**Hand-over after the visit to the university labs group**

They need a bench pump that empties one syringe, or two of the same size side by side, at a set rate. It doses media and dyes into cell chambers, often unattended. It only has to push, never draw. They would take 1,000 a year.

**Syringes (theirs, glass and plastic)**
- 0.5 µl to 10 ml; barrels 6 to 18 mm outside, bores up to 14.5 mm.
- Plungers stand up to 110 mm out of the barrel flange when full and as little as 10 mm when empty.

**Performance**
- 140 N of push, which may all fall on one plunger.
- 20 ml/min from the largest bore. For the microlitre syringes, commanded plunger steps of 0.1 µm or finer.
- No running back against line pressure if the power fails.
- The user sets where the push ends, and the pump must stop there by itself.
- Between runs the drive is freed and moved by hand at once, with a push under 25 N.

**Place and surroundings**
- Shelf space, without cables: 255 mm wide, 200 mm deep, 200 mm high with the syringe holder fully open.
- 2.5 kg at most; it is carried between benches.
- Set and read from the front, cables at the rear. Spills land on top and must not reach the electronics. It is wiped with 70% ethanol.

**Connections**
- 12 V DC plug, 5.5 x 2.5 mm, 10 W at most.
- USB type B.
- Foot switch on a 3.5 mm phone plug.

**Money and making**
- Factory cost under 600 dollars.
- Our maker is a small sheet-metal and machining shop. The first run has 3,000 dollars for dedicated tooling, which rules out moulds and casting dies. Two people assemble with hand tools.

# The design

**What the syringes ask of the drive**

The plunger ends sweep from 10 to 110 mm off the barrel flanges, so the pusher needs 100 mm of travel. I rate the push at 156 N, about a tenth over the brief.

The worst case is all of it on one 18 mm barrel. That plunger lies 26.7 mm above the drive axis and 20 mm beside it, a lever of 33.4 mm. The pusher's guide bushes are 20.5 mm apart between centres, so each end carries 156 × 33.4 / 20.5 = 254 N. With friction of 0.15 at both ends, that adds 76 N, and the screw must deliver 232 N.

**A screw that holds, and a nut that lets go**

A ball screw would waste less torque, but line pressure could drive it back at a power cut, and it would need a brake. I choose a plain 3/8-24 screw with a lead of 1.058 mm. Its lead angle is about 2.2 degrees, well below the friction angle of 5.7 degrees even at a friction of 0.1.

With a closed nut, 100 mm of return at 160 mm/min, about 360 motor rpm, would take 37.5 seconds under power. So the nut is threaded on one side only and sits in a cross bore of the pusher. A spring holds it in mesh; pressing its end 3 mm frees the pusher to slide. The nut is brass and the screw 303 stainless, which stands the ethanol.

**Step size settles the gearing**

A 0.9 degree motor at 16 microsteps gives 6,400 steps a turn. Coupled directly, each step would be 1.058 / 6,400 = 0.165 µm, which is too coarse. Toothed pulleys of 15 and 36 teeth bring it to 0.069 µm.

The greased thread needs about 0.92 N mm per newton: 1.058 / 2π, plus friction of 0.15, which the 30 degree flanks raise to 0.173, at a radius of 4.36 mm. The motor therefore gives 232 × 0.92 / 2.4 = 89 N mm. The board caps it at 120 N mm.

**Fitting the shelf**

A motor in line with the screw is simplest. But the holder ends 38.5 mm along the case, the plungers reach 110 mm further, the pusher is 25 mm long and the thrust bearing 5 mm; the motor's shaft, body and encoder add 74 mm. That makes 252.5 mm, and a coupling must still grip about 10 mm of the screw, which breaks the 255 mm allowed. The motor goes under the deck instead, 44 mm below the screw, and the belt passes through a window. The circuit board lies below it.

The display lies on a 45 degree slope at the front, and the sockets open through the rear wall.

**Three blocks on a deck**

The holder and the drive block stand 157 mm apart, joined by two 7.94 mm stainless rods 57 mm apart. The pusher slides between them on four bronze bushes with 0.06 mm of play.

The blocks are milled from 6061 aluminium and anodised. Together they hold roughly 180 cm³; in steel they would add about 0.9 kg and break the mass limit. Die casting would need dies that the tooling budget excludes. Rod and bearing bores are cut in one set-up, so that they line up.

Thrust runs from the screw's shoulder into a ball thrust bearing, sunk 1 mm into the drive block's face. The screw brings 232 N at work and up to 430 N at a stall. A radial ball bearing of the same 8 x 16 x 5 mm has a static rating of about 600 N, and catalogues advise axial loads of at most a quarter to half of that, or 150 to 300 N. I ask for a thrust bearing with a static rating of at least 1,000 N. It stands 4 mm proud of that face, which comes off the spare reach. A small sealed ball bearing behind it centres the screw. The tail bearing in the holder slips on, with a wave washer to take up end play. The holder can therefore be drawn off to change a worn nut.

**Holding glass without cracking it**

Two 90 degree grooves centre any barrel from 6 to 18 mm. One bar with rubber pads presses on both, driven by a knob on an M6 stud. A spring lifts the bar when the knob is backed off, and a dowel keeps it from turning with the knob. Separate clamps would suit unequal barrels, but they double the parts and the handling; the customer runs pairs of one size.

**Ending the push**

A limit switch would need wiring to a movable point. I use a bought two-piece collar clamped on the front rod. The pusher meets it, the encoder shows missed steps and the controller stops the motor, then backs the screw off a turn to take the thrust off the nut.

A stall puts 120 × 2.4 / 0.92 = about 310 N on the screw, or about 430 N if thread friction falls to 0.1. If the line blocks, this force falls on the glass syringe instead of the collar and may burst it. So the controller caps the motor's torque to suit the syringe chosen. The values are still to be worked out and proved by test.

**A case without moulds**

A moulded shell is ruled out by the tooling money. Chassis, cover and front panel are each one piece of 1.5 mm 5052 aluminium, laser-cut, folded and powder-coated. Lapped walls have 0.3 mm between them for the coats, and screw holes are oversize to absorb bend scatter.

The deck's edges turn down to shed spills. Foam strips close the seams behind them, squeezed from 3.5 to 2.5 mm. Foam tape seals the display's film overlay to the glass.

Screw, nut, bushes, knob and thumb screw are turned. Motor, bearings, pulleys, belt, display, sockets, collar and wall adapter are bought.

**Order of assembly**

1. Press the clinch nuts and standoffs into the chassis; fit feet and board.
2. On the loose cover, fit seals, drive block and motor bracket, and run a bead of silicone round the block's foot. Glue the small ball bearing into the block, set the thrust bearing before it in grease and fit the rods. Slide on the pusher with its bushes, spring and nut.
3. Hold pulley and belt up through the window. With the nut pressed, pass the screw through pusher, both bearings and pulley, and lock the pulley.
4. Add the collar, then the holder with its bearing, lock the rods from below and fill their four screw holes with silicone. Fit the motor and tension the belt in the bracket's slots.
5. Hook the cover over the rear ledge, swing it down and plug in the motor and encoder.
6. Fit display, tape, overlay and lamp to the front panel and plug in display and lamp. Hook in the panel and drive the six case screws.
7. Fit the thumb screw, clamp spring, bar and knob.

**Check against the brief**

- **Space: met for the pump without syringes.** 230 x 178 mm over screw heads and rocker, and 177 mm high with the clamp fully open, within 255 x 200 x 200 mm. Barrels longer than about 40 mm stand out past the holder's end of the case. Beyond about 65 mm they break the 255 mm; the labs must be asked whether the space has to hold the syringes too.
- **Mass: met,** at 2.1 kg without the adapter, of 2.5 kg allowed.
- **Barrels: met for equal pairs.** The pads come down to 29 mm above the deck, below the 31.2 mm top of a 6 mm barrel, and rise to 52 mm, clear of the 45.7 mm top of an 18 mm one. A single barrel makes the bar lean on its dowel; that is to be tested, and a blank of the same size in the other groove avoids it.
- **Plunger reach: met.** The pusher's face runs from 8 to 128 mm off the holder.
- **Step: met** as commanded, at 0.069 µm against 0.1 µm. Evenness of flow is to be tested.
- **Push of 140 N: missed until the nut is locked in mesh,** then to be tested. Motor torque suffices. One weak spot is the one-sided nut: I estimate that the thread pushes it out with 49 N, against 15 N of spring and 35 to 70 N of friction in its bore. The bore must stay dry. That may leave only 1 N in hand, and at a 430 N stall 90 N meets as little as 80 N. A sprung catch on the pusher must lock the nut in mesh. It needs a release of its own, since button and nut are one piece and the thread pushes both; it may stiffen the button.
- **20 ml/min: to be tested.** It needs 121 mm/min, or about 275 motor rpm, at full torque on 12 V.
- **No running back: missed until the nut is locked in mesh,** then to be tested with the push. The thread angle holds the screw, but the plungers are held only while the nut stays in mesh.
- **Set end of push: missed until the nut is locked in mesh,** then to be tested. At a stall the nut may jump out before the encoder shows missed steps, and there is no switch or slip clutch behind the encoder. The thrust bearing stands the stall: 430 N is under half of its 1,000 N. The collar's grip on the rod is still to be worked out for that load.
- **Release under 25 N: met with the thrust off and no catch,** at up to 18 N. To be tested again with the catch, which may add 6 N at most. Missed under full thrust, where I estimate 35 to 60 N; hence the backing-off after a stall. The controller offers it after any other stop too.
- **Moving by hand at once: met,** with one point open. The nut may shift the pusher by up to half a pitch, 0.53 mm, as it drops into mesh, which is about 87 µl from the largest bore. In about one position in six it first rests crest on crest and drops in only once the screw feeds, so the line must be primed after loading. The labs have yet to say whether that suits them.
- **Spills: to be tested.** The drive block sits metal to metal over the belt window, with no gasket. A bead of silicone round its foot closes the seam. The four rod-screw holes in the deck lie above the circuit board, and a spill can also creep to them along the rods; they are filled with silicone from below once the rods are locked. It is picked out and renewed when the holder is drawn off. The bend reliefs at the deck's four corners, 1.5 mm wide, are still open and must be filled too.
- **Ethanol: to be tested** on the coatings, the overlay's edge and the grease of the thrust bearing, which has no seals.
- **Power under 10 W: to be tested;** the budget is 8 W.
- **Connections and front setting: met,** with the 5.5 x 2.5 mm, USB type B and 3.5 mm sockets at the rear and a touch display in front.
- **Cost: not costed.** Folded sheet, blocks cut from bar, a plain screw and catalogue drive parts serve it. Unit cost and tooling must be worked out against the 600 and 3,000 dollars before release.
- **Two people with hand tools: not shown.** Clinch parts, bushes and dowel need the maker's press, and the front panel's stays a spot welder. The assembly time for 1,000 a year is to be worked out.

**To do next**

1. Work out the catch, which the model below lacks, the torque caps, the collar's grip and the costs, and have the deck's bend reliefs filled. The pump can't be released without these. Ask the labs about the shelf space and the priming.
2. Then run the tests named above, those of push, set end and release first.

design.py (build123d, millimetres) builds the pieces and their assembly, and ends with product, the parts list, where each made piece names the folder of its shop programs. Part 1 of 2:

FILE: design.py
"""Dual-syringe infusion pump. The rear wall faces -y; the pusher infuses toward -x."""
from math import cos, pi, radians, sin, sqrt, tan

from build123d import *


# Housing
LENGTH, DEPTH = 226, 174
FLOOR_Z, WALL_Z, DECK_Z = 6, 92, 96
SHEET, BEND_R, RELIEF = 1.5, 1.5, 1.2
OUTER_R = BEND_R + SHEET
SLOPE_Y, SLOPE_ANGLE = 99, 45
LIP_Z = WALL_Z - (DEPTH - SLOPE_Y) * tan(radians(SLOPE_ANGLE))
EAR_R = 3  # a relief slot parts each rounded wall corner from the bend
REAR_LEDGE, FRONT_LEDGE, LEDGE_FULL, LEDGE_IN = 14.5, 16.5, 4, 2.5  # the walls' top flanges run on under the deck
SEAL, SEAL_Y, HOOK_IN = (219, 4, 3.5), 37, 15  # foam strips, squeezed 30% between deck and ledges; cover and panel hook in at a tilt
END_X, END_Z, GAP = 0.5, 8.5, 0.5  # the cover's end walls
DECK_HALF, SKIRT, SKIRT_ANGLE, DECK_BEND_HALF = 39.5, 6, 20, 36.5
LAP_PLAY = 0.3  # room for two coats of powder between lapped walls
CHEEK_X = END_X + SHEET + LAP_PLAY  # the floor turns up inside each end wall
CHEEK_Y, CHEEK_Z = 152, 58
FLOOR_X, FLOOR_Y = CHEEK_X + OUTER_R, DEPTH - OUTER_R
TOE_Y, TOE_SCREW_Y, TOE_SCREW_X = 156, 163, (40, LENGTH - 40)  # front panel's foot flange
END_SCREWS = REAR_SCREW, FRONT_SCREW = (7, 49), (128, 53)
STAY_X, STAY_L, STAY_LEG, STAY_T = CHEEK_X + SHEET + LAP_PLAY, 80, 14, 2  # angles under the slope take the front screws
FEET = [(x, y) for x in (20, LENGTH - 20) for y in (20, 142)]
FOOT_D, FOOT_WEB = 16, 2.5
M3_CLEAR, M4_CLEAR, CLINCH_HOLE = 3.4, 4.5, 4.2
CASE_CLEAR = 4  # the case screws' holes take up the scatter of the bends

# Board and rear sockets
BOARD_X, BOARD_Y, BOARD_L, BOARD_W, BOARD_T, BOARD_R, BOARD_POST = 30, 2.2, 174, 80, 1.6, 2, 12
BOARD_Z = FLOOR_Z + BOARD_POST
BOARD_TOP = BOARD_Z + BOARD_T
BOARD_HOLES = [(x, 18) for x in (56, 120, 153, 198)] + [(x, 76) for x in (45, 190)]
PEDAL_X, PEDAL_H, PEDAL_D = 43.5, 5.5, 6  # 3.5 mm phone jack
USB_X, USB_W, USB_H = 103.5, 12, 11  # USB type B
DC_X, DC_H, DC_HOLE, PLUG_L, PLUG_PIN = 169, 6.5, 8, 27, 11  # barrel jack 5.5 x 2.5
ROCKER_X, ROCKER_Y, ROCKER_Z, ROCKER_W, ROCKER_R, ROCKER_TILT = 185.5, 1, 29.5, 9.5, 8, 12
ROCKER_LEG_X, ROCKER_LEG_Y = 2.5, 11
PANEL_PLAY = 1
BEEPER, SOUND_D, SOUND_R = (54, 52), 3, 4.5  # under the board, over holes in the floor
LEG_HOLES = [(DC_X, 9.7, 1.6), (DC_X, 15.7, 1.6), (DC_X + 4.7, 12.7, 1.6), (USB_X - 6, 10.3, 2.3), (USB_X + 6, 10.3, 2.3),
             (ROCKER_X - ROCKER_LEG_X, ROCKER_LEG_Y, 1.8), (ROCKER_X + ROCKER_LEG_X, ROCKER_LEG_Y, 1.8)]

# Inside the switch, from the rocker's pivot: a sprung, greased plunger snaps over the contact blade's ridge onto the fixed contact
PIVOT_D, PIVOT_EYE, SWITCH_PLAY = 1.2, 1.25, 0.1
RIB_X, RIB_T, RIB_R, RIB_ANGLE, RIB_SWING = 2.4, 1.3, 1.2, 25, ROCKER_TILT + 2  # the plunger ends the travel before the ribs do
STRIP_T, LEG_W, LEG_OUT, RIDGE_Y, RIDGE_ANGLE, CONTACT_L = 0.5, 1.5, 3, 9, 20, 2.5
PLUNGER_D, PLUNGER_L = 2.5, 4.5
SWITCH_SPRING, SWITCH_RATE = dict(wire=0.35, outer=PLUNGER_D, free_length=8, fitted_length=6), 1.5  # N/mm
STRIP_Y, LEG_Z = ROCKER_LEG_Y - ROCKER_Y - STRIP_T / 2, BOARD_TOP - LEG_OUT - ROCKER_Z
NOSE_Y = (RIDGE_Y * cos(radians(RIDGE_ANGLE)) - PLUNGER_D / 2) / cos(radians(RIDGE_ANGLE + ROCKER_TILT))  # the middle of the plunger's round end
CONTACT_Z = NOSE_Y * sin(radians(ROCKER_TILT)) + PLUNGER_D / 2
PLUNGER_Y, PLUNGER_LIFT = NOSE_Y + PLUNGER_D / 2 - PLUNGER_L, NOSE_Y + PLUNGER_D / 2 - RIDGE_Y
SWITCH_SPRING_Y = PLUNGER_Y - SWITCH_SPRING["fitted_length"]

# Front panel, about the middle of the slope: u to the user's right, v up the slope
PANEL = Plane((LENGTH / 2, (SLOPE_Y + DEPTH) / 2, (WALL_Z + LIP_Z) / 2), x_dir=(-1, 0, 0),
              z_dir=(0, sin(radians(SLOPE_ANGLE)), cos(radians(SLOPE_ANGLE))))
STAY_V, STAY_HOLE = PANEL.to_local_coords(Vector(0, *FRONT_SCREW)).Y, -PANEL.to_local_coords(Vector(0, *FRONT_SCREW)).Z - SHEET
SCREEN_V, GLASS, PICTURE, PICTURE_R = -1, (105.5, 67), (96, 55), 2  # 4.3 inch
WINDOW = (GLASS[0] + 2, GLASS[1] + 2)
SCREEN_POST, SCREEN_BOARD, SCREEN_PLUG_U = 6, (130, 76, 1.6), 40
TAPE, TAPE_T = (GLASS[0] - 0.5, GLASS[1] - 0.5), 1  # closed-cell foam, adhesive on both faces, seals the overlay to the glass
SCREEN_HOLES = [(u, SCREEN_V + v) for u in (-61, 61) for v in (-33, 33)]
OVERLAY, OVERLAY_V, OVERLAY_R, FILM = (198, 82), 2, 6, 0.25
LAMP, LAMP_D, LAMP_CLEAR, LAMP_L = (91, 20), 5, 7, 12

# Mechanism: the blocks stand on the deck, y about the screw, z from the deck
AXIS_Y, AXIS_H = 48.5, 10
AXIS_Z = DECK_Z + AXIS_H
ROD_Y, ROD_BORE, ROD_D, ROD_L, ROD_SEAT = 28.5, 8, 7.94, 180, 12
SCREW_D, LEAD, THREAD_ANGLE = 9.525, 25.4 / 24, 60  # 3/8-24 UNF, run in PTFE grease
ROOT_D, THREAD_TIP = 7.9, 0.05  # cut to a full V, so that the half nut slides off the crests into mesh
NECK_D, NECK_L, LAND_L = 7.8, 2, 1.5  # the thread ends in reliefs
PULLEY_BORE, FLAT_L, FLAT_DEPTH = 6, 8, 0.5
THRUST_D, THRUST_BORE, THRUST_W, WASHER_T, THRUST_SINK = 16, 8, 5, 1.5, 1  # F8-16M, a ball thrust bearing
HEAD_D, HEAD_RING, HEAD_W, HEAD_SINK, HEAD_PASS = 12, 9.2, 3.5, 1.5, 11  # MR128, sunk deeper so that its inner ring clears the fixed washer
TAIL_D, TAIL_BORE, TAIL_RING, BEARING_W, WAVE_WASHER = 15, 6, 8.9, 5, (14.8, 11, 1)  # 696
# All four rings slip on (H7, g6) and a wave washer takes up the end play, so the holder draws off to free the half nut
SLIP = 0.01
THRUST_SEAT, HEAD_SEAT, THRUST_JOURNAL = THRUST_D + 0.1, HEAD_D + SLIP, THRUST_BORE - SLIP
TAIL_SEAT, TAIL_JOURNAL = TAIL_D + SLIP, TAIL_BORE - SLIP
PULLEY_SEAT = PULLEY_BORE - 2 * SLIP
MOUNT_Y, MOUNT_DEPTH = 20, 10  # M4 from below
SIDE_TAP = 8  # depth of the M4 holes for flange brackets

HOLDER_X, HOLDER_L, HOLDER_HALF = 1, 37.5, 40
SHOULDER, SHOULDER_R, VEE_RIM, CROWN_H, CROWN_R, CROWN_HALF = 25.5, 5, (27, 31), 34.5, 29, 15
VEE_Y, VEE_H = 20, 24
CLAMP_X, NOTCH_W, NOTCH_H = 18, 21, 30.5
HOLDER_MOUNTS, HOLDER_TAP, KEY_HOLE, KEY_D, KEY_DEPTH = (9, 27), (28, 17.5), (4.5, 6.5), 2.5, 12
BEARING_SINK, DRAIN_W, DRAIN_H = 1, 3, 1.5  # a channel underneath drains the clamp's holes onto the deck
TAIL_DEPTH = BEARING_SINK + BEARING_W + WAVE_WASHER[2]

DRIVE_X, DRIVE_L, BLOCK_HALF, DRIVE_SIDE, DRIVE_H, ARCH_R = 195.5, 29, 36.5, 24, 32.5, 3
DRIVE_MOUNTS = (7.5, 20.5)
POCKET_X, POCKET_L, POCKET_W, POCKET_H, POCKET_R = 6, 20, 31, 24, 4.5  # pulley room

PUSHER_X, PUSHER_L, PUSHER_LIFT, STEP_H, UPPER_HALF, PUSHER_SIDE, PUSHER_H = 113, 25, 0.8, 21.5, 35, 35, 42.5
PUSHER_TAP, SCREW_PASS = (7, 28), 10.5
BUSH_SEAT, BUSH_D, BUSH_BORE, BUSH_L = 11, 11.03, 8.03, 4.5  # pressed flush by a flat ram, which closes the bore to 8
NUT_BORE, NUT_PILOT, NUT_FLOOR = 15, 14.5, -21
NUT_D, NUT_CHAMFER, BUTTON_Y, RELEASE = 14.94, 0.8, 47.5, 3
NUT_TAIL = NUT_FLOOR + RELEASE
NUT_MINOR, NUT_MAJOR, NUT_CUP_D, NUT_CUP = 8.1, 9.65, 12, 10
NUT_SLOT_W, NUT_SLOT, ROD_SLOT_W, ROD_SLOT = 10, (2.2, 3.5), 8.4, (-0.5, 3.5)
# A grease pocket parts the nut's thread into two jaws, 47 to 88 degrees off its travel. Their wedge forces mostly cancel:
# 0.21 of the thrust pushes the nut out, against the spring and 0.15 or more of friction in its dry bore
GREASE_D, GREASE_AT = 6.5, -3
NUT_SPRING = dict(wire=0.9, outer=11.5, active_coils=6, free_length=29.5, fitted_length=RELEASE + NUT_CUP)
THUMB_D, THUMB_H, THUMB_NECK_D, THUMB_NECK, THUMB_SHANK = 15, 4.5, 8, 3, 6

COLLAR_X, COLLAR_D, COLLAR_W, COLLAR_GAP, COLLAR_SCREW_Y, COLLAR_SEAT = 40.5, 18, 8, 0.8, 6.4, 3
COLLAR_CLEAR, COLLAR_HEAD, COLLAR_GRIP = 2.7, 5, (ROD_BORE - ROD_D) / 2  # M2.5

BAR_H, BAR_L, BAR_W, BAR_T, BAR_R = 42, 63.5, 20, 6.5, 4
BOSS_D, BOSS_H, STUD_CLEAR = 15, 2.5, 6.2
PIN, PIN_D, PIN_L, PIN_IN, PIN_SEAT, PIN_CLEAR = (6, 7.5), 4, 30, 4.5, 3.98, 4.2  # a dowel keeps the bar from turning with the knob
PAD_D, PAD_H, PAD_STEM, PAD_HEAD, PAD_WELL_D, PAD_WELL = 12, 4, 6, 7.5, 9.5, 3.5
KNOB_D, KNOB_H, KNOB_FOOT, KNOB_WAIST, KNOB_WAIST_D = 15, 18.5, 4.5, 2.5, 10
KNURL_PITCH, KNURL_DEPTH = 1, 0.2  # straight
STUD_D, STUD_PITCH, STUD_L, STUD_IN, STUD_THREAD, STUD_RELIEF = 6, 1, 45, 9, 12, 6.5  # M6 in grade A4-80
SEAT_D, SEAT_DEPTH, BAR_CUP = 8.5, 4, 4.5  # clamp spring's seats
CLAMP_DOWN = BAR_H - BAR_T - BOSS_H - NOTCH_H
CLAMP_UP = NOTCH_H - SEAT_DEPTH - (BAR_H + STUD_IN - STUD_L)  # until the stud leaves its thread
CLAMP_SPRING = dict(wire=0.5, outer=8, active_coils=9, free_length=37, fitted_length=SEAT_DEPTH + CLAMP_DOWN + BAR_CUP)

# Belt drive under the deck
BIG_TEETH, SMALL_TEETH, BELT_PITCH, BELT_W, BELT_T, CENTRES = 36, 15, 2, 6, 0.6, 44
BIG_R, SMALL_R = (teeth * BELT_PITCH / 2 / pi - 0.254 for teeth in (BIG_TEETH, SMALL_TEETH))  # GT2
TEETH_X, TEETH_W, RIM_T, HUB_L, BIG_HUB_R, SMALL_HUB_R = 203.5, 7, 1, 7, 8, 7
MOTOR_X, MOTOR_Z, MOTOR_W, MOTOR_L, MOTOR_HOLES, PILOT_D = 192, AXIS_Z - CENTRES, 42.3, 38, 31, 22  # NEMA 17
SHAFT_D, SHAFT_L, ENCODER_D, ENCODER_L = 5, 22, 30, 14
BRACKET_L, BRACKET_HALF, BRACKET_DROP, BRACKET_T, TENSION = 29.5, 25.5, 55.5, 2, 3
BRACKET_Z = DECK_Z - SHEET
# The board gives the motor 0.46 A at most: a stall pulls the belt with 25 N and loads the greased screw with about 300 N
THRUST, MOTOR_TORQUE = 156, 120  # N at the pusher; N mm at that current
BELT_WINDOW = (DRIVE_X + POCKET_X, 219, 14)  # from x, to x, half width; pulley and belt pass through it

# Wall adapter: x along it, the blades toward -y
ADAPTER = Location((74.5, -89.5, 0), (0, 0, 9))
ADAPTER_L, ADAPTER_T, ADAPTER_H, ADAPTER_SEAM, ADAPTER_TAPER = 80, 30, 46, 7, 5
PRONG_X, PRONG_BLOCK, BLADE, BLADE_PITCH = -22.5, (20, 10, 30), (6.35, 18, 1.5), 12.7  # NEMA 1-15
TAIL_Y, TAIL_L, TAIL_TURN, CORD_D = 9, 15, 25, 3.5
TAIL = Location((ADAPTER_L / 2, TAIL_Y, ADAPTER_H / 2), (0, 0, -TAIL_TURN)) * Rot(Y=90)
HANK = Location((199, -102, 13), (0, 0, 19)) * Rot(X=-35)  # x along the coiled cord, its loops leaning
HANK_LOOPS, HANK_L, HANK_R, STRAND, TIE_D, CORD_L = 4, 49, 11, 3.6, 1.4, 985

HOLDER_END = HOLDER_X + HOLDER_L
SCREW_X = HOLDER_END - BEARING_SINK  # the lead screw's two shoulders
THRUST_X = DRIVE_X + THRUST_SINK - THRUST_W
NUT_X = PUSHER_X + PUSHER_L / 2
SCREW_END = TEETH_X + TEETH_W + RIM_T + HUB_L + 0.5
ROD_X = (HOLDER_END + DRIVE_X - ROD_L) / 2
DECK_HOLES = [(x, AXIS_Y + y) for x in [HOLDER_X + m for m in HOLDER_MOUNTS] + [DRIVE_X + m for m in DRIVE_MOUNTS]
              for y in (-MOUNT_Y, MOUNT_Y)]
ROD_SCREWS = [(x, AXIS_Y + y) for x in (HOLDER_END - ROD_SEAT / 2, DRIVE_X + ROD_SEAT / 2) for y in (-ROD_Y, ROD_Y)]
INNER_SLOPE = SLOPE_Y + WALL_Z - (SHEET + GAP) * sqrt(2)  # y + z along the edges under the front panel
UNDER_LEDGE = WALL_Z - SHEET - GAP
UP, DOWN = (Align.CENTER, Align.CENTER, Align.MIN), (Align.CENTER, Align.CENTER, Align.MAX)


def both(*ys):
    return [side * y for y in ys for side in (-1, 1)]


def bent(*corners, sheet=SHEET, radius=BEND_R):
    """Section of a bent sheet, from the corners of its outer face in clockwise order."""
    with BuildSketch() as section:
        with BuildLine():
            FilletPolyline(*corners, radius=radius + sheet)
            offset(amount=sheet, side=Side.RIGHT)
        make_face()
    return section.sketch


def rounded(*corners):
    """A polygon of (x, y) or (x, y, radius) corners."""
    with BuildSketch() as shape:
        Polygon(*[c[:2] for c in corners], align=None)
        for c in corners:
            if len(c) == 3:
                fillet(shape.vertices().sort_by_distance((*c[:2], 0))[0], c[2])
    face = shape.face()
    return face if face.normal_at().Z > 0 else -face


def turned(*profile):
    """A solid of revolution about z, from (radius, z) corners."""
    with BuildPart() as body:
        with BuildSketch(Plane.XZ):
            add(rounded(*profile))
        revolve(axis=Axis.Z)
    return body.part


def bored(at, along, d, depth, point=False):
    """The room of a hole, flat or with a 118 degree drill point."""
    return Plane(at, z_dir=along) * turned((0, 0), (d / 2, 0), (d / 2, depth), (0, depth + point * d / 2 / tan(radians(59))))


TAPS = {2.5: (2.05, 0.45), 3: (2.5, 0.5), 4: (3.3, 0.7), 6: (5, 1)}  # drill, pitch


def tapped(at, along, d, depth):
    """A blind thread, drilled three pitches deeper."""
    drill, pitch = TAPS[d]
    return [bored(at, along, d, depth), bored(at, along, drill, depth + 3 * pitch, point=True)]


# ---------------------------------------------------------------- housing

def ear_outline(top, bend_z):
    """A wall seen square on: its rounded corners hang beside the bottom bend."""
    half = [(0, top), (0, FLOOR_Z, EAR_R), (FLOOR_X - RELIEF, FLOOR_Z), (FLOOR_X - RELIEF, bend_z + SHEET / 2), (FLOOR_X, bend_z + SHEET / 2),
            (FLOOR_X, bend_z)]
    return rounded(*half, *[(LENGTH - c[0], *c[1:]) for c in reversed(half)])


CHEEK = [(4.2, FLOOR_Z), (4.2, 13), (SHEET + GAP, 15.5), (SHEET + GAP, CHEEK_Z), (INNER_SLOPE - CHEEK_Z, CHEEK_Z),
         (CHEEK_Y, INNER_SLOPE - CHEEK_Y), (CHEEK_Y, FLOOR_Z)]
CHEEK_HOLES = [(REAR_SCREW, CLINCH_HOLE), (FRONT_SCREW, CASE_CLEAR)]
END_WALL = [(AXIS_Y - DECK_BEND_HALF, DECK_Z), (AXIS_Y - DECK_BEND_HALF, WALL_Z - 0.5), (LEDGE_FULL + 2, WALL_Z - 0.5), (LEDGE_FULL + GAP, UNDER_LEDGE),
            (SHEET + GAP, UNDER_LEDGE, BEND_R), (SHEET + GAP, END_Z, 1), (DEPTH - SHEET - GAP, END_Z, 1),
            (DEPTH - SHEET - GAP, INNER_SLOPE - DEPTH + SHEET + GAP, BEND_R), (INNER_SLOPE - UNDER_LEDGE, UNDER_LEDGE, BEND_R),
            (SLOPE_Y - LEDGE_FULL - GAP, UNDER_LEDGE), (SLOPE_Y - LEDGE_FULL - 4, WALL_Z - 0.5), (AXIS_Y + DECK_BEND_HALF, WALL_Z - 0.5),
            (AXIS_Y + DECK_BEND_HALF, DECK_Z)]
MIDDLE = Plane.YZ.offset(LENGTH / 2)


def rear_openings():
    """The socket openings, in x and z."""
    with BuildSketch() as openings:
        with Locations((PEDAL_X, BOARD_TOP + PEDAL_H)):
            Circle((PEDAL_D + PANEL_PLAY) / 2)
        with Locations((USB_X, BOARD_TOP + USB_H / 2)):
            Rectangle(USB_W + PANEL_PLAY, USB_H + PANEL_PLAY)
        with Locations((DC_X, BOARD_TOP + DC_H)):
            Circle(DC_HOLE / 2)
        with Locations((ROCKER_X, ROCKER_Z)):
            Rectangle(ROCKER_W + PANEL_PLAY, 2 * ROCKER_R + PANEL_PLAY)
    return openings.sketch


def floor_holes():
    with BuildSketch() as holes:
        with Locations(FEET + BOARD_HOLES):
            Circle(CLINCH_HOLE / 2)
        with Locations([(x, TOE_SCREW_Y) for x in TOE_SCREW_X]):
            Circle(CASE_CLEAR / 2)
        with Locations(BEEPER):
            Circle(SOUND_D / 2)
            with PolarLocations(SOUND_R, 6):
                Circle(SOUND_D / 2)
    return holes.sketch


def make_chassis():
    with BuildPart() as cheek:
        with BuildSketch(Plane.XZ):
            add(bent((FLOOR_X + 1, FLOOR_Z), (CHEEK_X, FLOOR_Z), (CHEEK_X, CHEEK_Z)))
        extrude(amount=-CHEEK_Y)
        with BuildSketch(Plane.YZ):
            add(rounded(*CHEEK))
            for at, d in CHEEK_HOLES:
                with Locations(at):
                    Circle(d / 2, mode=Mode.SUBTRACT)
        extrude(amount=FLOOR_X + 1, mode=Mode.INTERSECT)
    with BuildPart() as chassis:
        with BuildSketch(Plane.YZ):
            add(bent((0, FLOOR_Z), (0, WALL_Z), (REAR_LEDGE, WALL_Z)))
        extrude(amount=LENGTH)
        with BuildSketch(Plane.XZ):
            add(ear_outline(WALL_Z, FLOOR_Z + OUTER_R))
            add(rear_openings(), mode=Mode.SUBTRACT)
        extrude(amount=-REAR_LEDGE, mode=Mode.INTERSECT)
        with Locations([(x, LEDGE_FULL + REAR_LEDGE / 2, WALL_Z) for x in (0, LENGTH)]):
            Box(2 * LEDGE_IN, REAR_LEDGE, 2 * SHEET, mode=Mode.SUBTRACT)
        with BuildSketch(Plane.YZ.offset(FLOOR_X)):
            add(bent((FLOOR_Y, FLOOR_Z), (0, FLOOR_Z), (0, FLOOR_Z + OUTER_R + 1)))
        extrude(amount=LENGTH - 2 * FLOOR_X)
        add(cheek.part)
        mirror(cheek.part, MIDDLE)
        with BuildSketch(Plane.XY.offset(FLOOR_Z)):
            add(floor_holes())
        extrude(amount=SHEET, mode=Mode.SUBTRACT)
    return chassis.part


def panel_openings():
    with BuildSketch() as openings:
        with Locations((0, SCREEN_V)):
            RectangleRounded(*WINDOW, 1)
        with Locations(SCREEN_HOLES):
            Circle(CLINCH_HOLE / 2)
        with Locations(LAMP):
            Circle(LAMP_D / 2)
    return openings.sketch


def make_front_panel():
    toe_z = FLOOR_Z + SHEET
    with BuildPart() as panel:
        with BuildSketch(Plane.YZ):
            add(bent((SLOPE_Y - FRONT_LEDGE, WALL_Z), (SLOPE_Y, WALL_Z), (DEPTH, LIP_Z), (DEPTH, FLOOR_Z)))
        extrude(amount=LENGTH)
        with BuildSketch(Plane.XZ):
            add(ear_outline(WALL_Z, toe_z + OUTER_R))
        extrude(amount=-DEPTH, mode=Mode.INTERSECT)
        with Locations([(x, SLOPE_Y - LEDGE_FULL - FRONT_LEDGE / 2, WALL_Z) for x in (0, LENGTH)]):
            Box(2 * LEDGE_IN, FRONT_LEDGE, 2 * SHEET, mode=Mode.SUBTRACT)
        with BuildSketch(Plane.YZ.offset(FLOOR_X)):
            add(bent((DEPTH, toe_z + OUTER_R + 1), (DEPTH, toe_z), (TOE_Y, toe_z)))
        extrude(amount=LENGTH - 2 * FLOOR_X)
        with BuildSketch(PANEL):
            add(panel_openings())
        extrude(amount=-SHEET, mode=Mode.SUBTRACT)
        with Locations([(x, TOE_SCREW_Y, toe_z + SHEET) for x in TOE_SCREW_X]):
            Hole(CLINCH_HOLE / 2, SHEET)
    return panel.part


def make_panel_stay():
    """An angle along x: one leg lies under the slope, the other holds a clinch nut."""
    with BuildPart() as stay:
        with BuildSketch(Plane.YZ):
            Polygon((0, 0), (STAY_LEG, 0), (STAY_LEG, STAY_T), (STAY_T, STAY_T), (STAY_T, STAY_LEG), (0, STAY_LEG), align=None)
        extrude(amount=STAY_L / 2, both=True)
        add(bored((0, 0, STAY_HOLE), (0, 1, 0), CLINCH_HOLE, STAY_T), mode=Mode.SUBTRACT)
    return stay.part


def deck_openings():
    """Screw holes, the way to the rods' set screws, the belt's window and the reliefs at the end bends."""
    with BuildSketch() as openings:
        with Locations(DECK_HOLES + ROD_SCREWS):
            Circle(M4_CLEAR / 2)
        with Locations(((BELT_WINDOW[0] + BELT_WINDOW[1]) / 2, AXIS_Y)):
            RectangleRounded(BELT_WINDOW[1] - BELT_WINDOW[0], 2 * BELT_WINDOW[2], 1)
        with Locations([(x, AXIS_Y + y) for x in (END_X, LENGTH - END_X) for y in both(DECK_BEND_HALF + SHEET / 2)]):
            Rectangle(2 * OUTER_R + SHEET, SHEET)
    return openings.sketch


def make_cover():
    tip_y, tip_z = DECK_HALF + SKIRT * cos(radians(SKIRT_ANGLE)), DECK_Z - SKIRT * sin(radians(SKIRT_ANGLE))
    with BuildPart() as end_wall:
        with BuildSketch(Plane.XZ):
            add(bent((END_X, END_Z), (END_X, DECK_Z), (END_X + OUTER_R + 1, DECK_Z)))
        extrude(amount=-DEPTH)
        with BuildSketch(Plane.YZ):
            add(rounded(*END_WALL))
            with Locations(END_SCREWS):
                Circle(CASE_CLEAR / 2, mode=Mode.SUBTRACT)
        extrude(amount=END_X + OUTER_R, mode=Mode.INTERSECT)
    with BuildPart() as cover:
        with BuildSketch(Plane.YZ.offset(END_X)):
            add(bent((AXIS_Y - tip_y, tip_z), (AXIS_Y - DECK_HALF, DECK_Z), (AXIS_Y + DECK_HALF, DECK_Z), (AXIS_Y + tip_y, tip_z)))
        extrude(amount=LENGTH - 2 * END_X)
        with BuildSketch(Plane.XY.offset(DECK_Z)):
            add(deck_openings())
            with Locations([(x, AXIS_Y) for x in (END_X, LENGTH - END_X)]):
                Rectangle(2 * OUTER_R, 2 * DECK_BEND_HALF)
        extrude(amount=-SHEET, mode=Mode.SUBTRACT)
        add(end_wall.part)
        mirror(end_wall.part, MIDDLE)
    return cover.part


def make_overlay():
    with BuildPart() as overlay:
        with BuildSketch():
            with Locations((0, OVERLAY_V)):
                RectangleRounded(*OVERLAY, OVERLAY_R)
            with Locations((0, SCREEN_V)):
                RectangleRounded(*PICTURE, PICTURE_R, mode=Mode.SUBTRACT)
            with Locations(LAMP):
                Circle(LAMP_CLEAR / 2, mode=Mode.SUBTRACT)
        extrude(amount=FILM)
    return overlay.part


def make_screen_tape():
    with BuildPart() as tape:
        with BuildSketch():
            RectangleRounded(*TAPE, PICTURE_R)
            RectangleRounded(*PICTURE, PICTURE_R, mode=Mode.SUBTRACT)
        extrude(amount=TAPE_T)
    return tape.part


def motor_slots():
    """Slots about the motor's axis, in y and z; they let it move down to tension the belt."""
    with BuildSketch() as slots:
        SlotCenterToCenter(TENSION, PILOT_D + 0.5, rotation=90)
        with GridLocations(MOTOR_HOLES, MOTOR_HOLES, 2, 2):
            SlotCenterToCenter(TENSION, M3_CLEAR, rotation=90)
    return slots.sketch


def bracket_openings():
    """The top leg's screw holes, and its fork round the belt."""
    with BuildSketch() as openings:
        with Locations([(DRIVE_X + x - MOTOR_X, y) for x in DRIVE_MOUNTS for y in both(MOUNT_Y)]):
            Circle(M4_CLEAR / 2)
        with Locations((BELT_WINDOW[0] - MOTOR_X + BRACKET_L / 2, 0)):
            RectangleRounded(BRACKET_L, 2 * BELT_WINDOW[2], 1)
    return openings.sketch


def make_motor_bracket():
    with BuildPart() as bracket:
        with BuildSketch(Plane.XZ):
            add(bent((0, -BRACKET_DROP), (0, 0), (BRACKET_L, 0), sheet=BRACKET_T, radius=BRACKET_T))
        extrude(amount=BRACKET_HALF, both=True)
        with BuildSketch():
            add(bracket_openings())
        extrude(amount=-BRACKET_T, mode=Mode.SUBTRACT)
        with BuildSketch(Plane.YZ):
            with Locations((0, MOTOR_Z - BRACKET_Z)):
                add(motor_slots())
        extrude(amount=BRACKET_T, mode=Mode.SUBTRACT)
    return bracket.part


# ---------------------------------------------------------------- blocks

def arch(half, bottom, side, crown):
    with BuildSketch() as outline:
        with BuildLine():
            Polyline((half, side), (half, bottom), (-half, bottom), (-half, side))
            ThreePointArc((-half, side), (0, crown), (half, side))
        make_face()
        fillet(outline.vertices().group_by(Axis.Y)[-1], ARCH_R)
    return outline.sketch


def holder_outline():
    """The holder's section before its V grooves are cut."""
    foot = (CROWN_HALF, CROWN_H - CROWN_R + sqrt(CROWN_R**2 - CROWN_HALF**2))
    with BuildSketch() as outline:
        with BuildLine():
            Polyline((0, 0), (HOLDER_HALF, 0), (HOLDER_HALF, SHOULDER))
            RadiusArc((HOLDER_HALF, SHOULDER), VEE_RIM, -CROWN_R)
            Line(VEE_RIM, foot)
            RadiusArc(foot, (0, CROWN_H), -CROWN_R)
            mirror(about=Plane.YZ)
        make_face()
        for corner, radius in (((HOLDER_HALF, SHOULDER), SHOULDER_R), (foot, 8.5)):
            fillet([outline.vertices().sort_by_distance((y, corner[1], 0))[0] for y in both(corner[0])], radius)
    return outline.sketch


def rod_seats(x, way, mounts):
    """What both fixed blocks have: rod seats in the face at x, their set screws, and the threads for the deck screws."""
    holes = []
    for y in both(ROD_Y):
        holes += [bored((x, y, AXIS_H), (way, 0, 0), ROD_BORE, ROD_SEAT), bored((x, y, AXIS_H), (way, 0, 0), ROD_BORE - 0.2, ROD_SEAT + 1, True),
                  bored((x + way * ROD_SEAT / 2, y, 0), (0, 0, 1), 4, AXIS_H)]
    return holes + [h for m in mounts for y in both(MOUNT_Y) for h in tapped((m, y, 0), (0, 0, 1), 4, MOUNT_DEPTH)]


PIN_AT = (CLAMP_X + PIN[0], PIN[1])
DRAIN = [(CLAMP_X, 0), PIN_AT, (HOLDER_L + DRAIN_W, PIN[1])]


def make_holder():
    with BuildPart() as holder:
        with BuildSketch(Plane.YZ):
            add(holder_outline())
            with Locations([(y, VEE_H) for y in both(VEE_Y)]):
                Polygon((0, 0), (12, 12), (-12, 12), align=None, mode=Mode.SUBTRACT)
        extrude(amount=HOLDER_L)
        with Locations((CLAMP_X, 0, NOTCH_H)):
            Box(NOTCH_W, 2 * VEE_Y, CROWN_H, align=UP, mode=Mode.SUBTRACT)
        add(rod_seats(HOLDER_L, -1, HOLDER_MOUNTS), mode=Mode.SUBTRACT)
        add([bored((HOLDER_L, 0, AXIS_H), (-1, 0, 0), TAIL_SEAT, TAIL_DEPTH), bored((*PIN_AT, 0), (0, 0, 1), PIN_CLEAR, NOTCH_H)], mode=Mode.SUBTRACT)
        with BuildSketch():
            for a, b in zip(DRAIN, DRAIN[1:]):
                SlotCenterPoint((Vector(a) + b) / 2, b, DRAIN_W)
        extrude(amount=DRAIN_H, mode=Mode.SUBTRACT)
        add([bored((CLAMP_X, 0, NOTCH_H), (0, 0, -1), SEAT_D, SEAT_DEPTH), bored((CLAMP_X, 0, 0), (0, 0, 1), STUD_D, NOTCH_H),
             bored((CLAMP_X, 0, 0), (0, 0, 1), STUD_RELIEF, NOTCH_H - SEAT_DEPTH - STUD_THREAD, True)], mode=Mode.SUBTRACT)
        for side in (-1, 1):
            add(tapped((HOLDER_TAP[0], side * HOLDER_HALF, HOLDER_TAP[1]), (0, -side, 0), 4, SIDE_TAP), mode=Mode.SUBTRACT)
        add(bored((KEY_HOLE[0], -HOLDER_HALF, KEY_HOLE[1]), (0, 1, 0), KEY_D, KEY_DEPTH, True), mode=Mode.SUBTRACT)  # parks a hex key
    return holder.part


def make_drive_block():
    with BuildPart() as block:
        with BuildSketch(Plane.YZ):
            add(arch(BLOCK_HALF, 0, DRIVE_SIDE, DRIVE_H))
        extrude(amount=DRIVE_L)
        with BuildSketch():
            with Locations((POCKET_X + POCKET_L / 2, 0)):
                RectangleRounded(POCKET_L, POCKET_W, POCKET_R)
        extrude(amount=POCKET_H, mode=Mode.SUBTRACT)
        add([bored((0, 0, AXIS_H), (1, 0, 0), d, depth) for d, depth in
             ((THRUST_SEAT, THRUST_SINK), (HEAD_SEAT, HEAD_SINK + HEAD_W), (HEAD_PASS, POCKET_X + 1))], mode=Mode.SUBTRACT)
        add(rod_seats(0, 1, DRIVE_MOUNTS), mode=Mode.SUBTRACT)
    return block.part


def pusher_outline():
    with BuildSketch() as outline:
        add(arch(UPPER_HALF, PUSHER_LIFT, PUSHER_SIDE, PUSHER_H))
        with Locations((0, PUSHER_LIFT)):
            Rectangle(2 * BLOCK_HALF, STEP_H - PUSHER_LIFT, align=UP[1:])
    return outline.sketch


def make_pusher():
    with BuildPart() as pusher:
        with BuildSketch(Plane.YZ):
            add(pusher_outline())
            with Locations([(y, AXIS_H) for y in both(ROD_Y)]):
                Circle(BUSH_SEAT / 2, mode=Mode.SUBTRACT)
            with Locations((0, AXIS_H)):
                Circle(SCREW_PASS / 2, mode=Mode.SUBTRACT)
        extrude(amount=PUSHER_L)
        mouth, depth = (PUSHER_L / 2, BLOCK_HALF, AXIS_H), BLOCK_HALF - NUT_FLOOR
        add([bored(mouth, (0, -1, 0), NUT_BORE, depth - 0.5), bored(mouth, (0, -1, 0), NUT_PILOT, depth)], mode=Mode.SUBTRACT)
        for side in (-1, 1):
            add(tapped((PUSHER_TAP[0], side * UPPER_HALF, PUSHER_TAP[1]), (0, -side, 0), 4, SIDE_TAP), mode=Mode.SUBTRACT)
    return pusher.part


def bar_outline():
    with BuildSketch() as outline:
        RectangleRounded(BAR_W, BAR_L, BAR_R)
    return outline.sketch


def make_clamp_bar():
    with BuildPart() as bar:
        extrude(bar_outline(), amount=-BAR_T)
        with Locations((0, 0, -BAR_T)):
            Cylinder(BOSS_D / 2, BOSS_H, align=DOWN)
        with Locations([(0, y) for y in both(VEE_Y)]):
            CounterBoreHole(PAD_STEM / 2, PAD_WELL_D / 2, PAD_WELL)
        with Locations(Location((0, 0, -BAR_T - BOSS_H), (180, 0, 0))):
            CounterBoreHole(STUD_CLEAR / 2, SEAT_D / 2, BAR_CUP)
        add([bored((*PIN, -BAR_T), (0, 0, 1), PIN_SEAT, PIN_IN), bored((*PIN, -BAR_T), (0, 0, 1), PIN_D - 0.2, PIN_IN + 0.5)], mode=Mode.SUBTRACT)
    return bar.part


# ---------------------------------------------------------------- turned pieces, along z

def make_guide_rod():
    with BuildPart() as rod:
        Cylinder(ROD_D / 2, ROD_L, align=UP)
        chamfer(rod.edges().filter_by(GeomType.CIRCLE), 0.5)
    return rod.part


SHOULDER_Z, PULLEY_Z, SCREW_TIP = (x - SCREW_X for x in (THRUST_X, TEETH_X - RIM_T, SCREW_END))
SEAT_L, THREAD_END = BEARING_W + 0.5, SHOULDER_Z - LAND_L - NECK_L


def thread_groove(root_d, mouth_d):
    """One turn of the right-hand V groove."""
    tip, mouth = THREAD_TIP / 2, THREAD_TIP / 2 + abs(mouth_d - root_d) / 2 * tan(radians(THREAD_ANGLE / 2))
    with BuildPart() as groove:
        with BuildLine():
            Helix(LEAD, LEAD, SCREW_D / 2)
        with BuildSketch(Plane.XZ):
            add(rounded((root_d / 2, -tip), (mouth_d / 2, -mouth), (mouth_d / 2, mouth), (root_d / 2, tip)))
        sweep(is_frenet=True)
    return groove.part


def make_lead_screw():
    t, n, r, j, p = (d / 2 for d in (TAIL_JOURNAL, NECK_D, SCREW_D, THRUST_JOURNAL, PULLEY_SEAT))
    groove = thread_groove(ROOT_D, SCREW_D + 0.05)
    with BuildPart() as screw:
        add(turned((0, -SEAT_L), (t - 0.4, -SEAT_L), (t, 0.4 - SEAT_L), (t, 0), (n, 0), (n, NECK_L), (r, NECK_L + r - n), (r, THREAD_END), (n, THREAD_END),
                   (n, THREAD_END + NECK_L), (r, THREAD_END + NECK_L), (r, SHOULDER_Z), (j, SHOULDER_Z), (j, PULLEY_Z - 0.4), (j - 0.4, PULLEY_Z),
                   (p, PULLEY_Z), (p, SCREW_TIP - 0.8), (p - 0.8, SCREW_TIP), (0, SCREW_TIP)))
        with Locations((PULLEY_SEAT - FLAT_DEPTH, 0, SCREW_TIP)):
            Box(PULLEY_SEAT, PULLEY_SEAT, FLAT_L, align=DOWN, mode=Mode.SUBTRACT)
        with Locations([(0, 0, k * LEAD) for k in range(1, round((THREAD_END + NECK_L / 2) / LEAD))]):
            add(groove, clean=False, mode=Mode.SUBTRACT)
    return screw.part


def make_bush():
    with BuildPart() as bush:
        Cylinder(BUSH_D / 2, BUSH_L, align=UP)
        chamfer(bush.edges().filter_by(GeomType.CIRCLE).sort_by(Axis.Z)[-1], 0.3)
        Hole(BUSH_BORE / 2)
    return bush.part


def nut_slots():
    """The relief into which the screw lets go, and the slot for the front rod."""
    with BuildSketch() as slots:
        for at, (start, end), width in ((0, NUT_SLOT, NUT_SLOT_W), (ROD_Y, ROD_SLOT, ROD_SLOT_W)):
            with Locations((0, at + (start + end) / 2)):
                SlotCenterToCenter(end - start, width, rotation=90)
    return slots.sketch


def make_half_nut():
    """Button and nut in one; z = 0 on the screw. The thread is left on the side toward the spring."""
    groove, phase = thread_groove(NUT_MAJOR, NUT_MINOR - 0.05), (SCREW_X + LEAD / 2 - NUT_X) % LEAD
    with BuildPart() as nut:
        with Locations((0, 0, NUT_TAIL)):
            Cylinder(NUT_D / 2, BUTTON_Y - NUT_TAIL, align=UP)
        chamfer(nut.edges().filter_by(GeomType.CIRCLE), NUT_CHAMFER)
        add(bored((0, 0, NUT_TAIL), (0, 0, 1), NUT_CUP_D, NUT_CUP), mode=Mode.SUBTRACT)
        with BuildSketch(Plane.YZ):
            Circle(NUT_MINOR / 2)
            add(nut_slots())
            with Locations((0, GREASE_AT)):
                Circle(GREASE_D / 2)
        extrude(amount=NUT_D, both=True, mode=Mode.SUBTRACT)
        with Locations([Plane.YZ.offset(phase + k * LEAD) for k in range(-9, 8)]):
            add(groove, clean=False, mode=Mode.SUBTRACT)
    return nut.part


def knurl(d, start, end):
    """The grooves of a straight knurl."""
    with BuildPart() as grooves:
        with BuildSketch(Plane.XY.offset(start)), PolarLocations(d / 2 - KNURL_DEPTH, round(pi * d / KNURL_PITCH)):
            Polygon((0, 0), (0.3, -0.4), (0.3, 0.4), align=None)
        extrude(amount=end - start)
    return grooves.part


def make_clamp_knob():
    r, waist, head = KNOB_D / 2, KNOB_WAIST_D / 2, KNOB_FOOT + KNOB_WAIST
    with BuildPart() as knob:
        add(turned((0, 0), (r - 0.3, 0), (r, 0.3), (r, KNOB_FOOT - 0.3), (r - 0.3, KNOB_FOOT), (waist, KNOB_FOOT), (waist, head), (r - 0.5, head),
                   (r, head + 0.5), (r, KNOB_H - 0.5), (r - 0.5, KNOB_H), (0, KNOB_H)))
        add(tapped((0, 0, 0), (0, 0, 1), STUD_D, STUD_IN + 1.5), mode=Mode.SUBTRACT)
        add(knurl(KNOB_D, head, KNOB_H), mode=Mode.SUBTRACT)
    return knob.part


def make_thumb_screw():
    r, neck, top = THUMB_D / 2, THUMB_NECK_D / 2, THUMB_NECK + THUMB_H
    with BuildPart() as screw:
        add(turned((0, -THUMB_SHANK), (1.5, -THUMB_SHANK), (2, 0.5 - THUMB_SHANK), (2, -1.5), (1.5, -1.5), (1.5, 0), (neck, 0), (neck, THUMB_NECK),
                   (r - 0.5, THUMB_NECK), (r, THUMB_NECK + 0.5), (r, top - 0.5), (r - 0.5, top), (0, top)))
        add(knurl(THUMB_D, THUMB_NECK, top), mode=Mode.SUBTRACT)
    return screw.part


def ring(outer, inner, height):
    with BuildPart() as body:
        Cylinder(outer / 2, height, align=UP)
        Hole(inner / 2)
    return body.part


def coil(wire, outer, fitted_length, **_):
    return ring(outer, outer - 2 * wire, fitted_length)


def make_nut_spring():
    return coil(**NUT_SPRING)


def make_clamp_spring():
    return coil(**CLAMP_SPRING)


def make_main_board():
    with BuildPart() as board:
        with BuildSketch():
            RectangleRounded(BOARD_L, BOARD_W, BOARD_R, align=(Align.MIN, Align.MIN))
            with Locations([(x - BOARD_X, y - BOARD_Y) for x, y in BOARD_HOLES]):
                Circle(1.6, mode=Mode.SUBTRACT)
            for x, y, d in LEG_HOLES:
                with Locations((x - BOARD_X, y - BOARD_Y)):
                    Circle(d / 2, mode=Mode.SUBTRACT)
        extrude(amount=BOARD_T)
    return board.part


# ---------------------------------------------------------------- bought parts

def pan_screw(length):  # ISO 7045 M3
    with BuildPart() as screw:
        add(turned((0, -length), (1.5, -length), (1.5, 0), (2.8, 0), (2.8, 2.4, 1.3), (0, 2.4)))
        with Locations((0, 0, 2.4)):
            Box(3, 0.7, 1.4, align=DOWN, mode=Mode.SUBTRACT)
            Box(0.7, 3, 1.4, align=DOWN, mode=Mode.SUBTRACT)
    return screw.part


def socket_screw(d, length, key, head=0):  # ISO 4762, or ISO 4026 without a head
    top = d if head else 0
    with BuildPart() as screw:
        Cylinder(d / 2, length, align=DOWN)
        if head:
            Cylinder(head / 2, top, align=UP)
        with BuildSketch(Plane.XY.offset(top)):
            RegularPolygon(key / 2, 6, major_radius=False)
        extrude(amount=-d / 2, mode=Mode.SUBTRACT)
    return screw.part


def make_motor_screw():  # ISO 4017 M3x6
    with BuildPart() as screw:
        Cylinder(1.5, 6, align=DOWN)
        with BuildSketch():
            RegularPolygon(2.75, 6, major_radius=False)
        extrude(amount=2)
    return screw.part


def make_clinch_nut():
    return turned((1.5, -0.9), (CLINCH_HOLE / 2, -0.9), (CLINCH_HOLE / 2, 0), (3.15, 0), (3.15, 1.5), (1.5, 1.5))


def collar_half(side, hole):
    """The upper (1) or lower (-1) half of the stop collar, along x."""
    with BuildPart() as half:
        with BuildSketch(Plane.YZ):
            Circle(COLLAR_D / 2)
            Circle(ROD_BORE / 2, mode=Mode.SUBTRACT)
        extrude(amount=COLLAR_W)
        split(bisect_by=Plane((0, 0, side * COLLAR_GAP / 2), z_dir=(0, 0, side)))
        with Locations([(COLLAR_W / 2, y, 0) for y in both(COLLAR_SCREW_Y)]):
            Hole(hole / 2)
    return half.part


def make_collar_cap():
    with BuildPart() as cap:
        add(collar_half(1, COLLAR_CLEAR))
        with Locations([(COLLAR_W / 2, y, COLLAR_SEAT) for y in both(COLLAR_SCREW_Y)]):
            Cylinder(COLLAR_HEAD / 2, COLLAR_D, align=UP, mode=Mode.SUBTRACT)
    return cap.part


def make_collar_base():
    return collar_half(-1, 2.5)


def make_foot():
    return turned((1.6, 0), (FOOT_D / 2, 0), (FOOT_D / 2 - 1, -FLOOR_Z, 1), (3.5, -FLOOR_Z), (3.5, -FOOT_WEB), (1.6, -FOOT_WEB))


def make_clamp_pad():
    web = BAR_T - PAD_WELL
    return turned((0, -PAD_H), (1.5, -PAD_H), (PAD_D / 2, -PAD_H / 2), (PAD_D / 2, 0), (PAD_STEM / 2, 0), (PAD_STEM / 2, web), (PAD_HEAD / 2, web),
                  (PAD_HEAD / 2, web + 3, 2.8), (0, web + 3))

def make_thrust_bearing():
    """The fixed washer with the caged balls; the other washer turns with the screw."""
    with BuildPart() as fixed:
        Cylinder(THRUST_D / 2, WASHER_T, align=UP)
        Cylinder(THRUST_D / 2 - 0.5, THRUST_W - WASHER_T, align=UP)
        Hole(THRUST_BORE / 2 + 0.1)
    return fixed.part


def pulley(teeth, radius, bore, hub_r, hub_z, flanges=()):
    """A GT2 pulley with its teeth from z = 0, and a set screw's thread toward +x."""
    with BuildPart() as wheel:
        with BuildSketch():
            Circle(radius)
            with PolarLocations(radius - 0.15, teeth):
                Circle(0.6, mode=Mode.SUBTRACT)
        extrude(amount=TEETH_W)
        with Locations((0, 0, hub_z)):
            Cylinder(hub_r, HUB_L)
        for z in flanges:
            with Locations((0, 0, z)):
                Cylinder(radius + 1.3, RIM_T, align=UP)
        Hole(bore / 2)
        add(bored((0, 0, hub_z), (1, 0, 0), 3, hub_r), mode=Mode.SUBTRACT)
    return wheel.part


def make_belt():  # without its teeth
    """The belt's back, lying on the tips of both pulleys."""
    lean = (BIG_R - SMALL_R) / CENTRES
    with BuildPart() as belt:
        with BuildSketch(Plane.YZ):
            for more, mode in ((BELT_T, Mode.ADD), (0, Mode.SUBTRACT)):
                big, small = BIG_R + more, SMALL_R + more
                a, b = (big * sqrt(1 - lean**2), -big * lean), (small * sqrt(1 - lean**2), -CENTRES - small * lean)
                with BuildLine():
                    ThreePointArc(a, (0, big), (-a[0], a[1]))
                    Line((-a[0], a[1]), (-b[0], b[1]))
                    ThreePointArc((-b[0], b[1]), (0, -CENTRES - small), b)
                    Line(b, a)
                make_face(mode=mode)
        extrude(amount=BELT_W / 2, both=True)
    return belt.part


def wire_socket(pins):
    """A JST PH header with its mouth at z = 0."""
    with BuildPart() as header:
        Box(2 * pins + 3.2, 5.8, 6, align=DOWN)
        Box(2 * pins + 2, 4.7, 4.6, align=DOWN, mode=Mode.SUBTRACT)
    return header.part


MOTOR_SOCKET, ENCODER_SOCKET = (0, MOTOR_W / 2 + 6, 4 - MOTOR_L), (0, ENCODER_D / 2 + 5, -MOTOR_L - ENCODER_L + 4)


def make_motor():
    with BuildPart() as motor:
        Box(MOTOR_W, MOTOR_W, MOTOR_L, align=DOWN)
        chamfer(motor.edges().filter_by(Axis.Z), 4)
        Cylinder(PILOT_D / 2, 2, align=UP)
        with Locations((0, 0, -MOTOR_L)):
            Cylinder(ENCODER_D / 2, ENCODER_L, align=DOWN)
        add(bored((0, 0, 2), (0, 0, -1), SHAFT_D + 0.04, MOTOR_L), mode=Mode.SUBTRACT)
        with GridLocations(MOTOR_HOLES, MOTOR_HOLES, 2, 2):
            Cylinder(1.5, 5.5, align=DOWN, mode=Mode.SUBTRACT)
        for at, pins in ((MOTOR_SOCKET, 6), (ENCODER_SOCKET, 5)):
            add(Location(at, (-90, 0, 0)) * wire_socket(pins))
    return motor.part


def make_motor_shaft():
    with BuildPart() as shaft:
        with Locations((0, 0, SHAFT_L)):
            Cylinder(SHAFT_D / 2, SHAFT_L + MOTOR_L - 2.1, align=DOWN)
        with Locations((SHAFT_D - FLAT_DEPTH, 0, 4)):
            Box(SHAFT_D, SHAFT_D, SHAFT_L, align=UP, mode=Mode.SUBTRACT)
    return shaft.part


SCREEN_BACK = -SCREEN_POST - SCREEN_BOARD[2]
SCREEN_SOCKET = (SCREEN_PLUG_U, SCREEN_V + 15, SCREEN_BACK - 6)


def make_display():
    with BuildPart() as display:
        with Locations((0, SCREEN_V, -SCREEN_POST)):
            Box(*GLASS, SCREEN_POST - TAPE_T, align=UP)
            Box(*SCREEN_BOARD, align=DOWN)
        with Locations(SCREEN_HOLES):
            Hole(1.6)
        add(Location(SCREEN_SOCKET, (180, 0, 0)) * wire_socket(4))
    return display.part


def make_status_lamp():
    r = LAMP_D / 2
    return turned((0, -LAMP_L), (r - 0.2, -LAMP_L), (r - 0.2, -SHEET - 2), (r + 0.3, -SHEET), (r, -SHEET), (r, 0), (r + 0.7, 0), (r + 0.7, 1), (1.5, 1),
                  (1.5, 2.6, 1.4), (0, 2.6))


def make_usb_shell():
    with BuildPart() as shell:
        Box(USB_W, 16, USB_H, align=(Align.CENTER, Align.MIN, Align.MIN))
        with BuildSketch(Plane.XZ):
            with Locations((0, USB_H / 2 + 0.6)):
                Polygon((-4.2, -3.9), (4.2, -3.9), (4.2, 2.4), (2.8, 3.9), (-2.8, 3.9), (-4.2, 2.4), align=None)
        extrude(amount=-9, mode=Mode.SUBTRACT)
    return shell.part


def make_usb_tongue():
    with BuildPart() as tongue:
        with Locations((0, 9, USB_H / 2 + 0.6)):
            Box(5.6, 8, 3.2, align=(Align.CENTER, Align.MAX, Align.CENTER))
    return tongue.part


def make_pedal_jack():
    with BuildPart() as jack:
        with Locations((0, SHEET + GAP, 0)):
            Box(6.5, 11.5, 10, align=(Align.CENTER, Align.MIN, Align.MIN))
        add(bored((0, -0.8, PEDAL_H), (0, 1, 0), PEDAL_D, 3))
        add(bored((0, -0.8, PEDAL_H), (0, 1, 0), 3.6, 13.5), mode=Mode.SUBTRACT)
    return jack.part


def make_dc_jack():
    with BuildPart() as jack:
        Box(9, 14.4, 11, align=(Align.CENTER, Align.MIN, Align.MIN))
        add(bored((0, 0, DC_H), (0, 1, 0), 5.5, 9.5), mode=Mode.SUBTRACT)
        add(bored((0, 1.5, DC_H), (0, 1, 0), 2.5, 9))
    return jack.part


def ribbed_tail(start, length, r0, r1, ribs):
    """Profile of a moulded cord's bend relief."""
    step, corners = length / ribs, []
    for k in range(ribs):
        z, r = start + k * step, r0 + (r1 - r0) * k / (ribs - 1)
        corners += [(r - 1, z), (r - 1, z + 0.4 * step), (r, z + 0.4 * step), (r, z + step)]
    return corners + [(0, start + length)]


def make_dc_plug():
    grip = 16
    return turned((0, -2), (1.25, -2), (1.25, -PLUG_PIN), (2.75, -PLUG_PIN), (2.75, 0), (5, 0), (5, 8), (4.4, grip), *ribbed_tail(grip, PLUG_L - grip, 4.2, 3.3, 3))


def switch_leg(side, top):
    """A contact's solder leg, moulded into the switch's body."""
    with BuildPart() as leg:
        with Locations((side * ROCKER_LEG_X, STRIP_Y + STRIP_T / 2, LEG_Z)):
            Box(LEG_W, STRIP_T, top - LEG_Z, align=UP)
    return leg.part


def make_contact_blade():
    half = (STRIP_Y - RIDGE_Y) / tan(radians(RIDGE_ANGLE))
    ridge = [(STRIP_Y, -half), (RIDGE_Y, 0), (STRIP_Y, half)]
    with BuildPart() as blade:
        with BuildSketch(Plane.YZ):
            add(rounded(*ridge, *[(y + STRIP_T, z) for y, z in reversed(ridge)]))
        extrude(amount=ROCKER_LEG_X + LEG_W / 2, both=True)
        add(switch_leg(-1, 0))
    return blade.part


def make_fixed_contact():
    with BuildPart() as contact:
        with Locations((ROCKER_LEG_X / 2, STRIP_Y + STRIP_T - CONTACT_L / 2, -CONTACT_Z)):
            Box(ROCKER_LEG_X + LEG_W, CONTACT_L, STRIP_T, align=DOWN)
        add(switch_leg(1, -CONTACT_Z))
    return contact.part


def make_switch_plunger():
    with BuildPart() as plunger:
        with Locations((0, 0, PLUNGER_L - PLUNGER_D / 2)):
            Cylinder(PLUNGER_D / 2, PLUNGER_L - PLUNGER_D / 2, align=DOWN)
            Sphere(PLUNGER_D / 2, arc_size1=0, align=UP)
    return plunger.part


def make_switch_spring():
    return coil(**SWITCH_SPRING)


def pivot_ribs(angle, eye, play=0):
    """Two wedges that carry the rocker, or their room in it; its snap-in pivots are plain pins."""
    tip = (RIB_R + play) / sin(radians(angle))
    with BuildPart() as ribs:
        with BuildSketch(*[Plane.YZ.offset(x) for x in both(RIB_X + RIB_T / 2)]):
            add(rounded((-tip, 0, RIB_R + play), *[(RIDGE_Y, z) for z in both((tip + RIDGE_Y) * tan(radians(angle)))]))
            Circle(eye / 2, mode=Mode.SUBTRACT)
        extrude(amount=RIB_T / 2 + play, both=True)
    return ribs.part


def make_switch_body():
    with BuildPart() as body:
        with Locations((0, SHEET + GAP - ROCKER_Y, 0)):
            Box(ROCKER_W + 3, 12, 2 * (ROCKER_Z - BOARD_TOP), align=(Align.CENTER, Align.MIN, Align.CENTER))
        Cylinder(ROCKER_R + 0.05, ROCKER_W + 0.1, rotation=(0, 90, 0), mode=Mode.SUBTRACT)
        Box(2 * RIB_X, 2 * STRIP_Y, 2 * CONTACT_Z, mode=Mode.SUBTRACT)
        add(pivot_ribs(RIB_ANGLE, PIVOT_EYE))
        add([make_contact_blade(), make_fixed_contact()], mode=Mode.SUBTRACT)
    return body.part


def make_rocker():
    with BuildPart() as rocker:
        with BuildSketch(Plane.YZ):
            Circle(ROCKER_R)
            Polygon((-2, 0), (-4, 10), (-10, 10), (-10, -10), (-4, -10), align=None, mode=Mode.SUBTRACT)
        extrude(amount=ROCKER_W / 2, both=True)
        add(pivot_ribs(RIB_ANGLE + RIB_SWING, PIVOT_D, SWITCH_PLAY), mode=Mode.SUBTRACT)
        add(bored((0, SWITCH_SPRING_Y, 0), (0, 1, 0), PLUNGER_D + SWITCH_PLAY, 2 * ROCKER_R), mode=Mode.SUBTRACT)
    return rocker.part
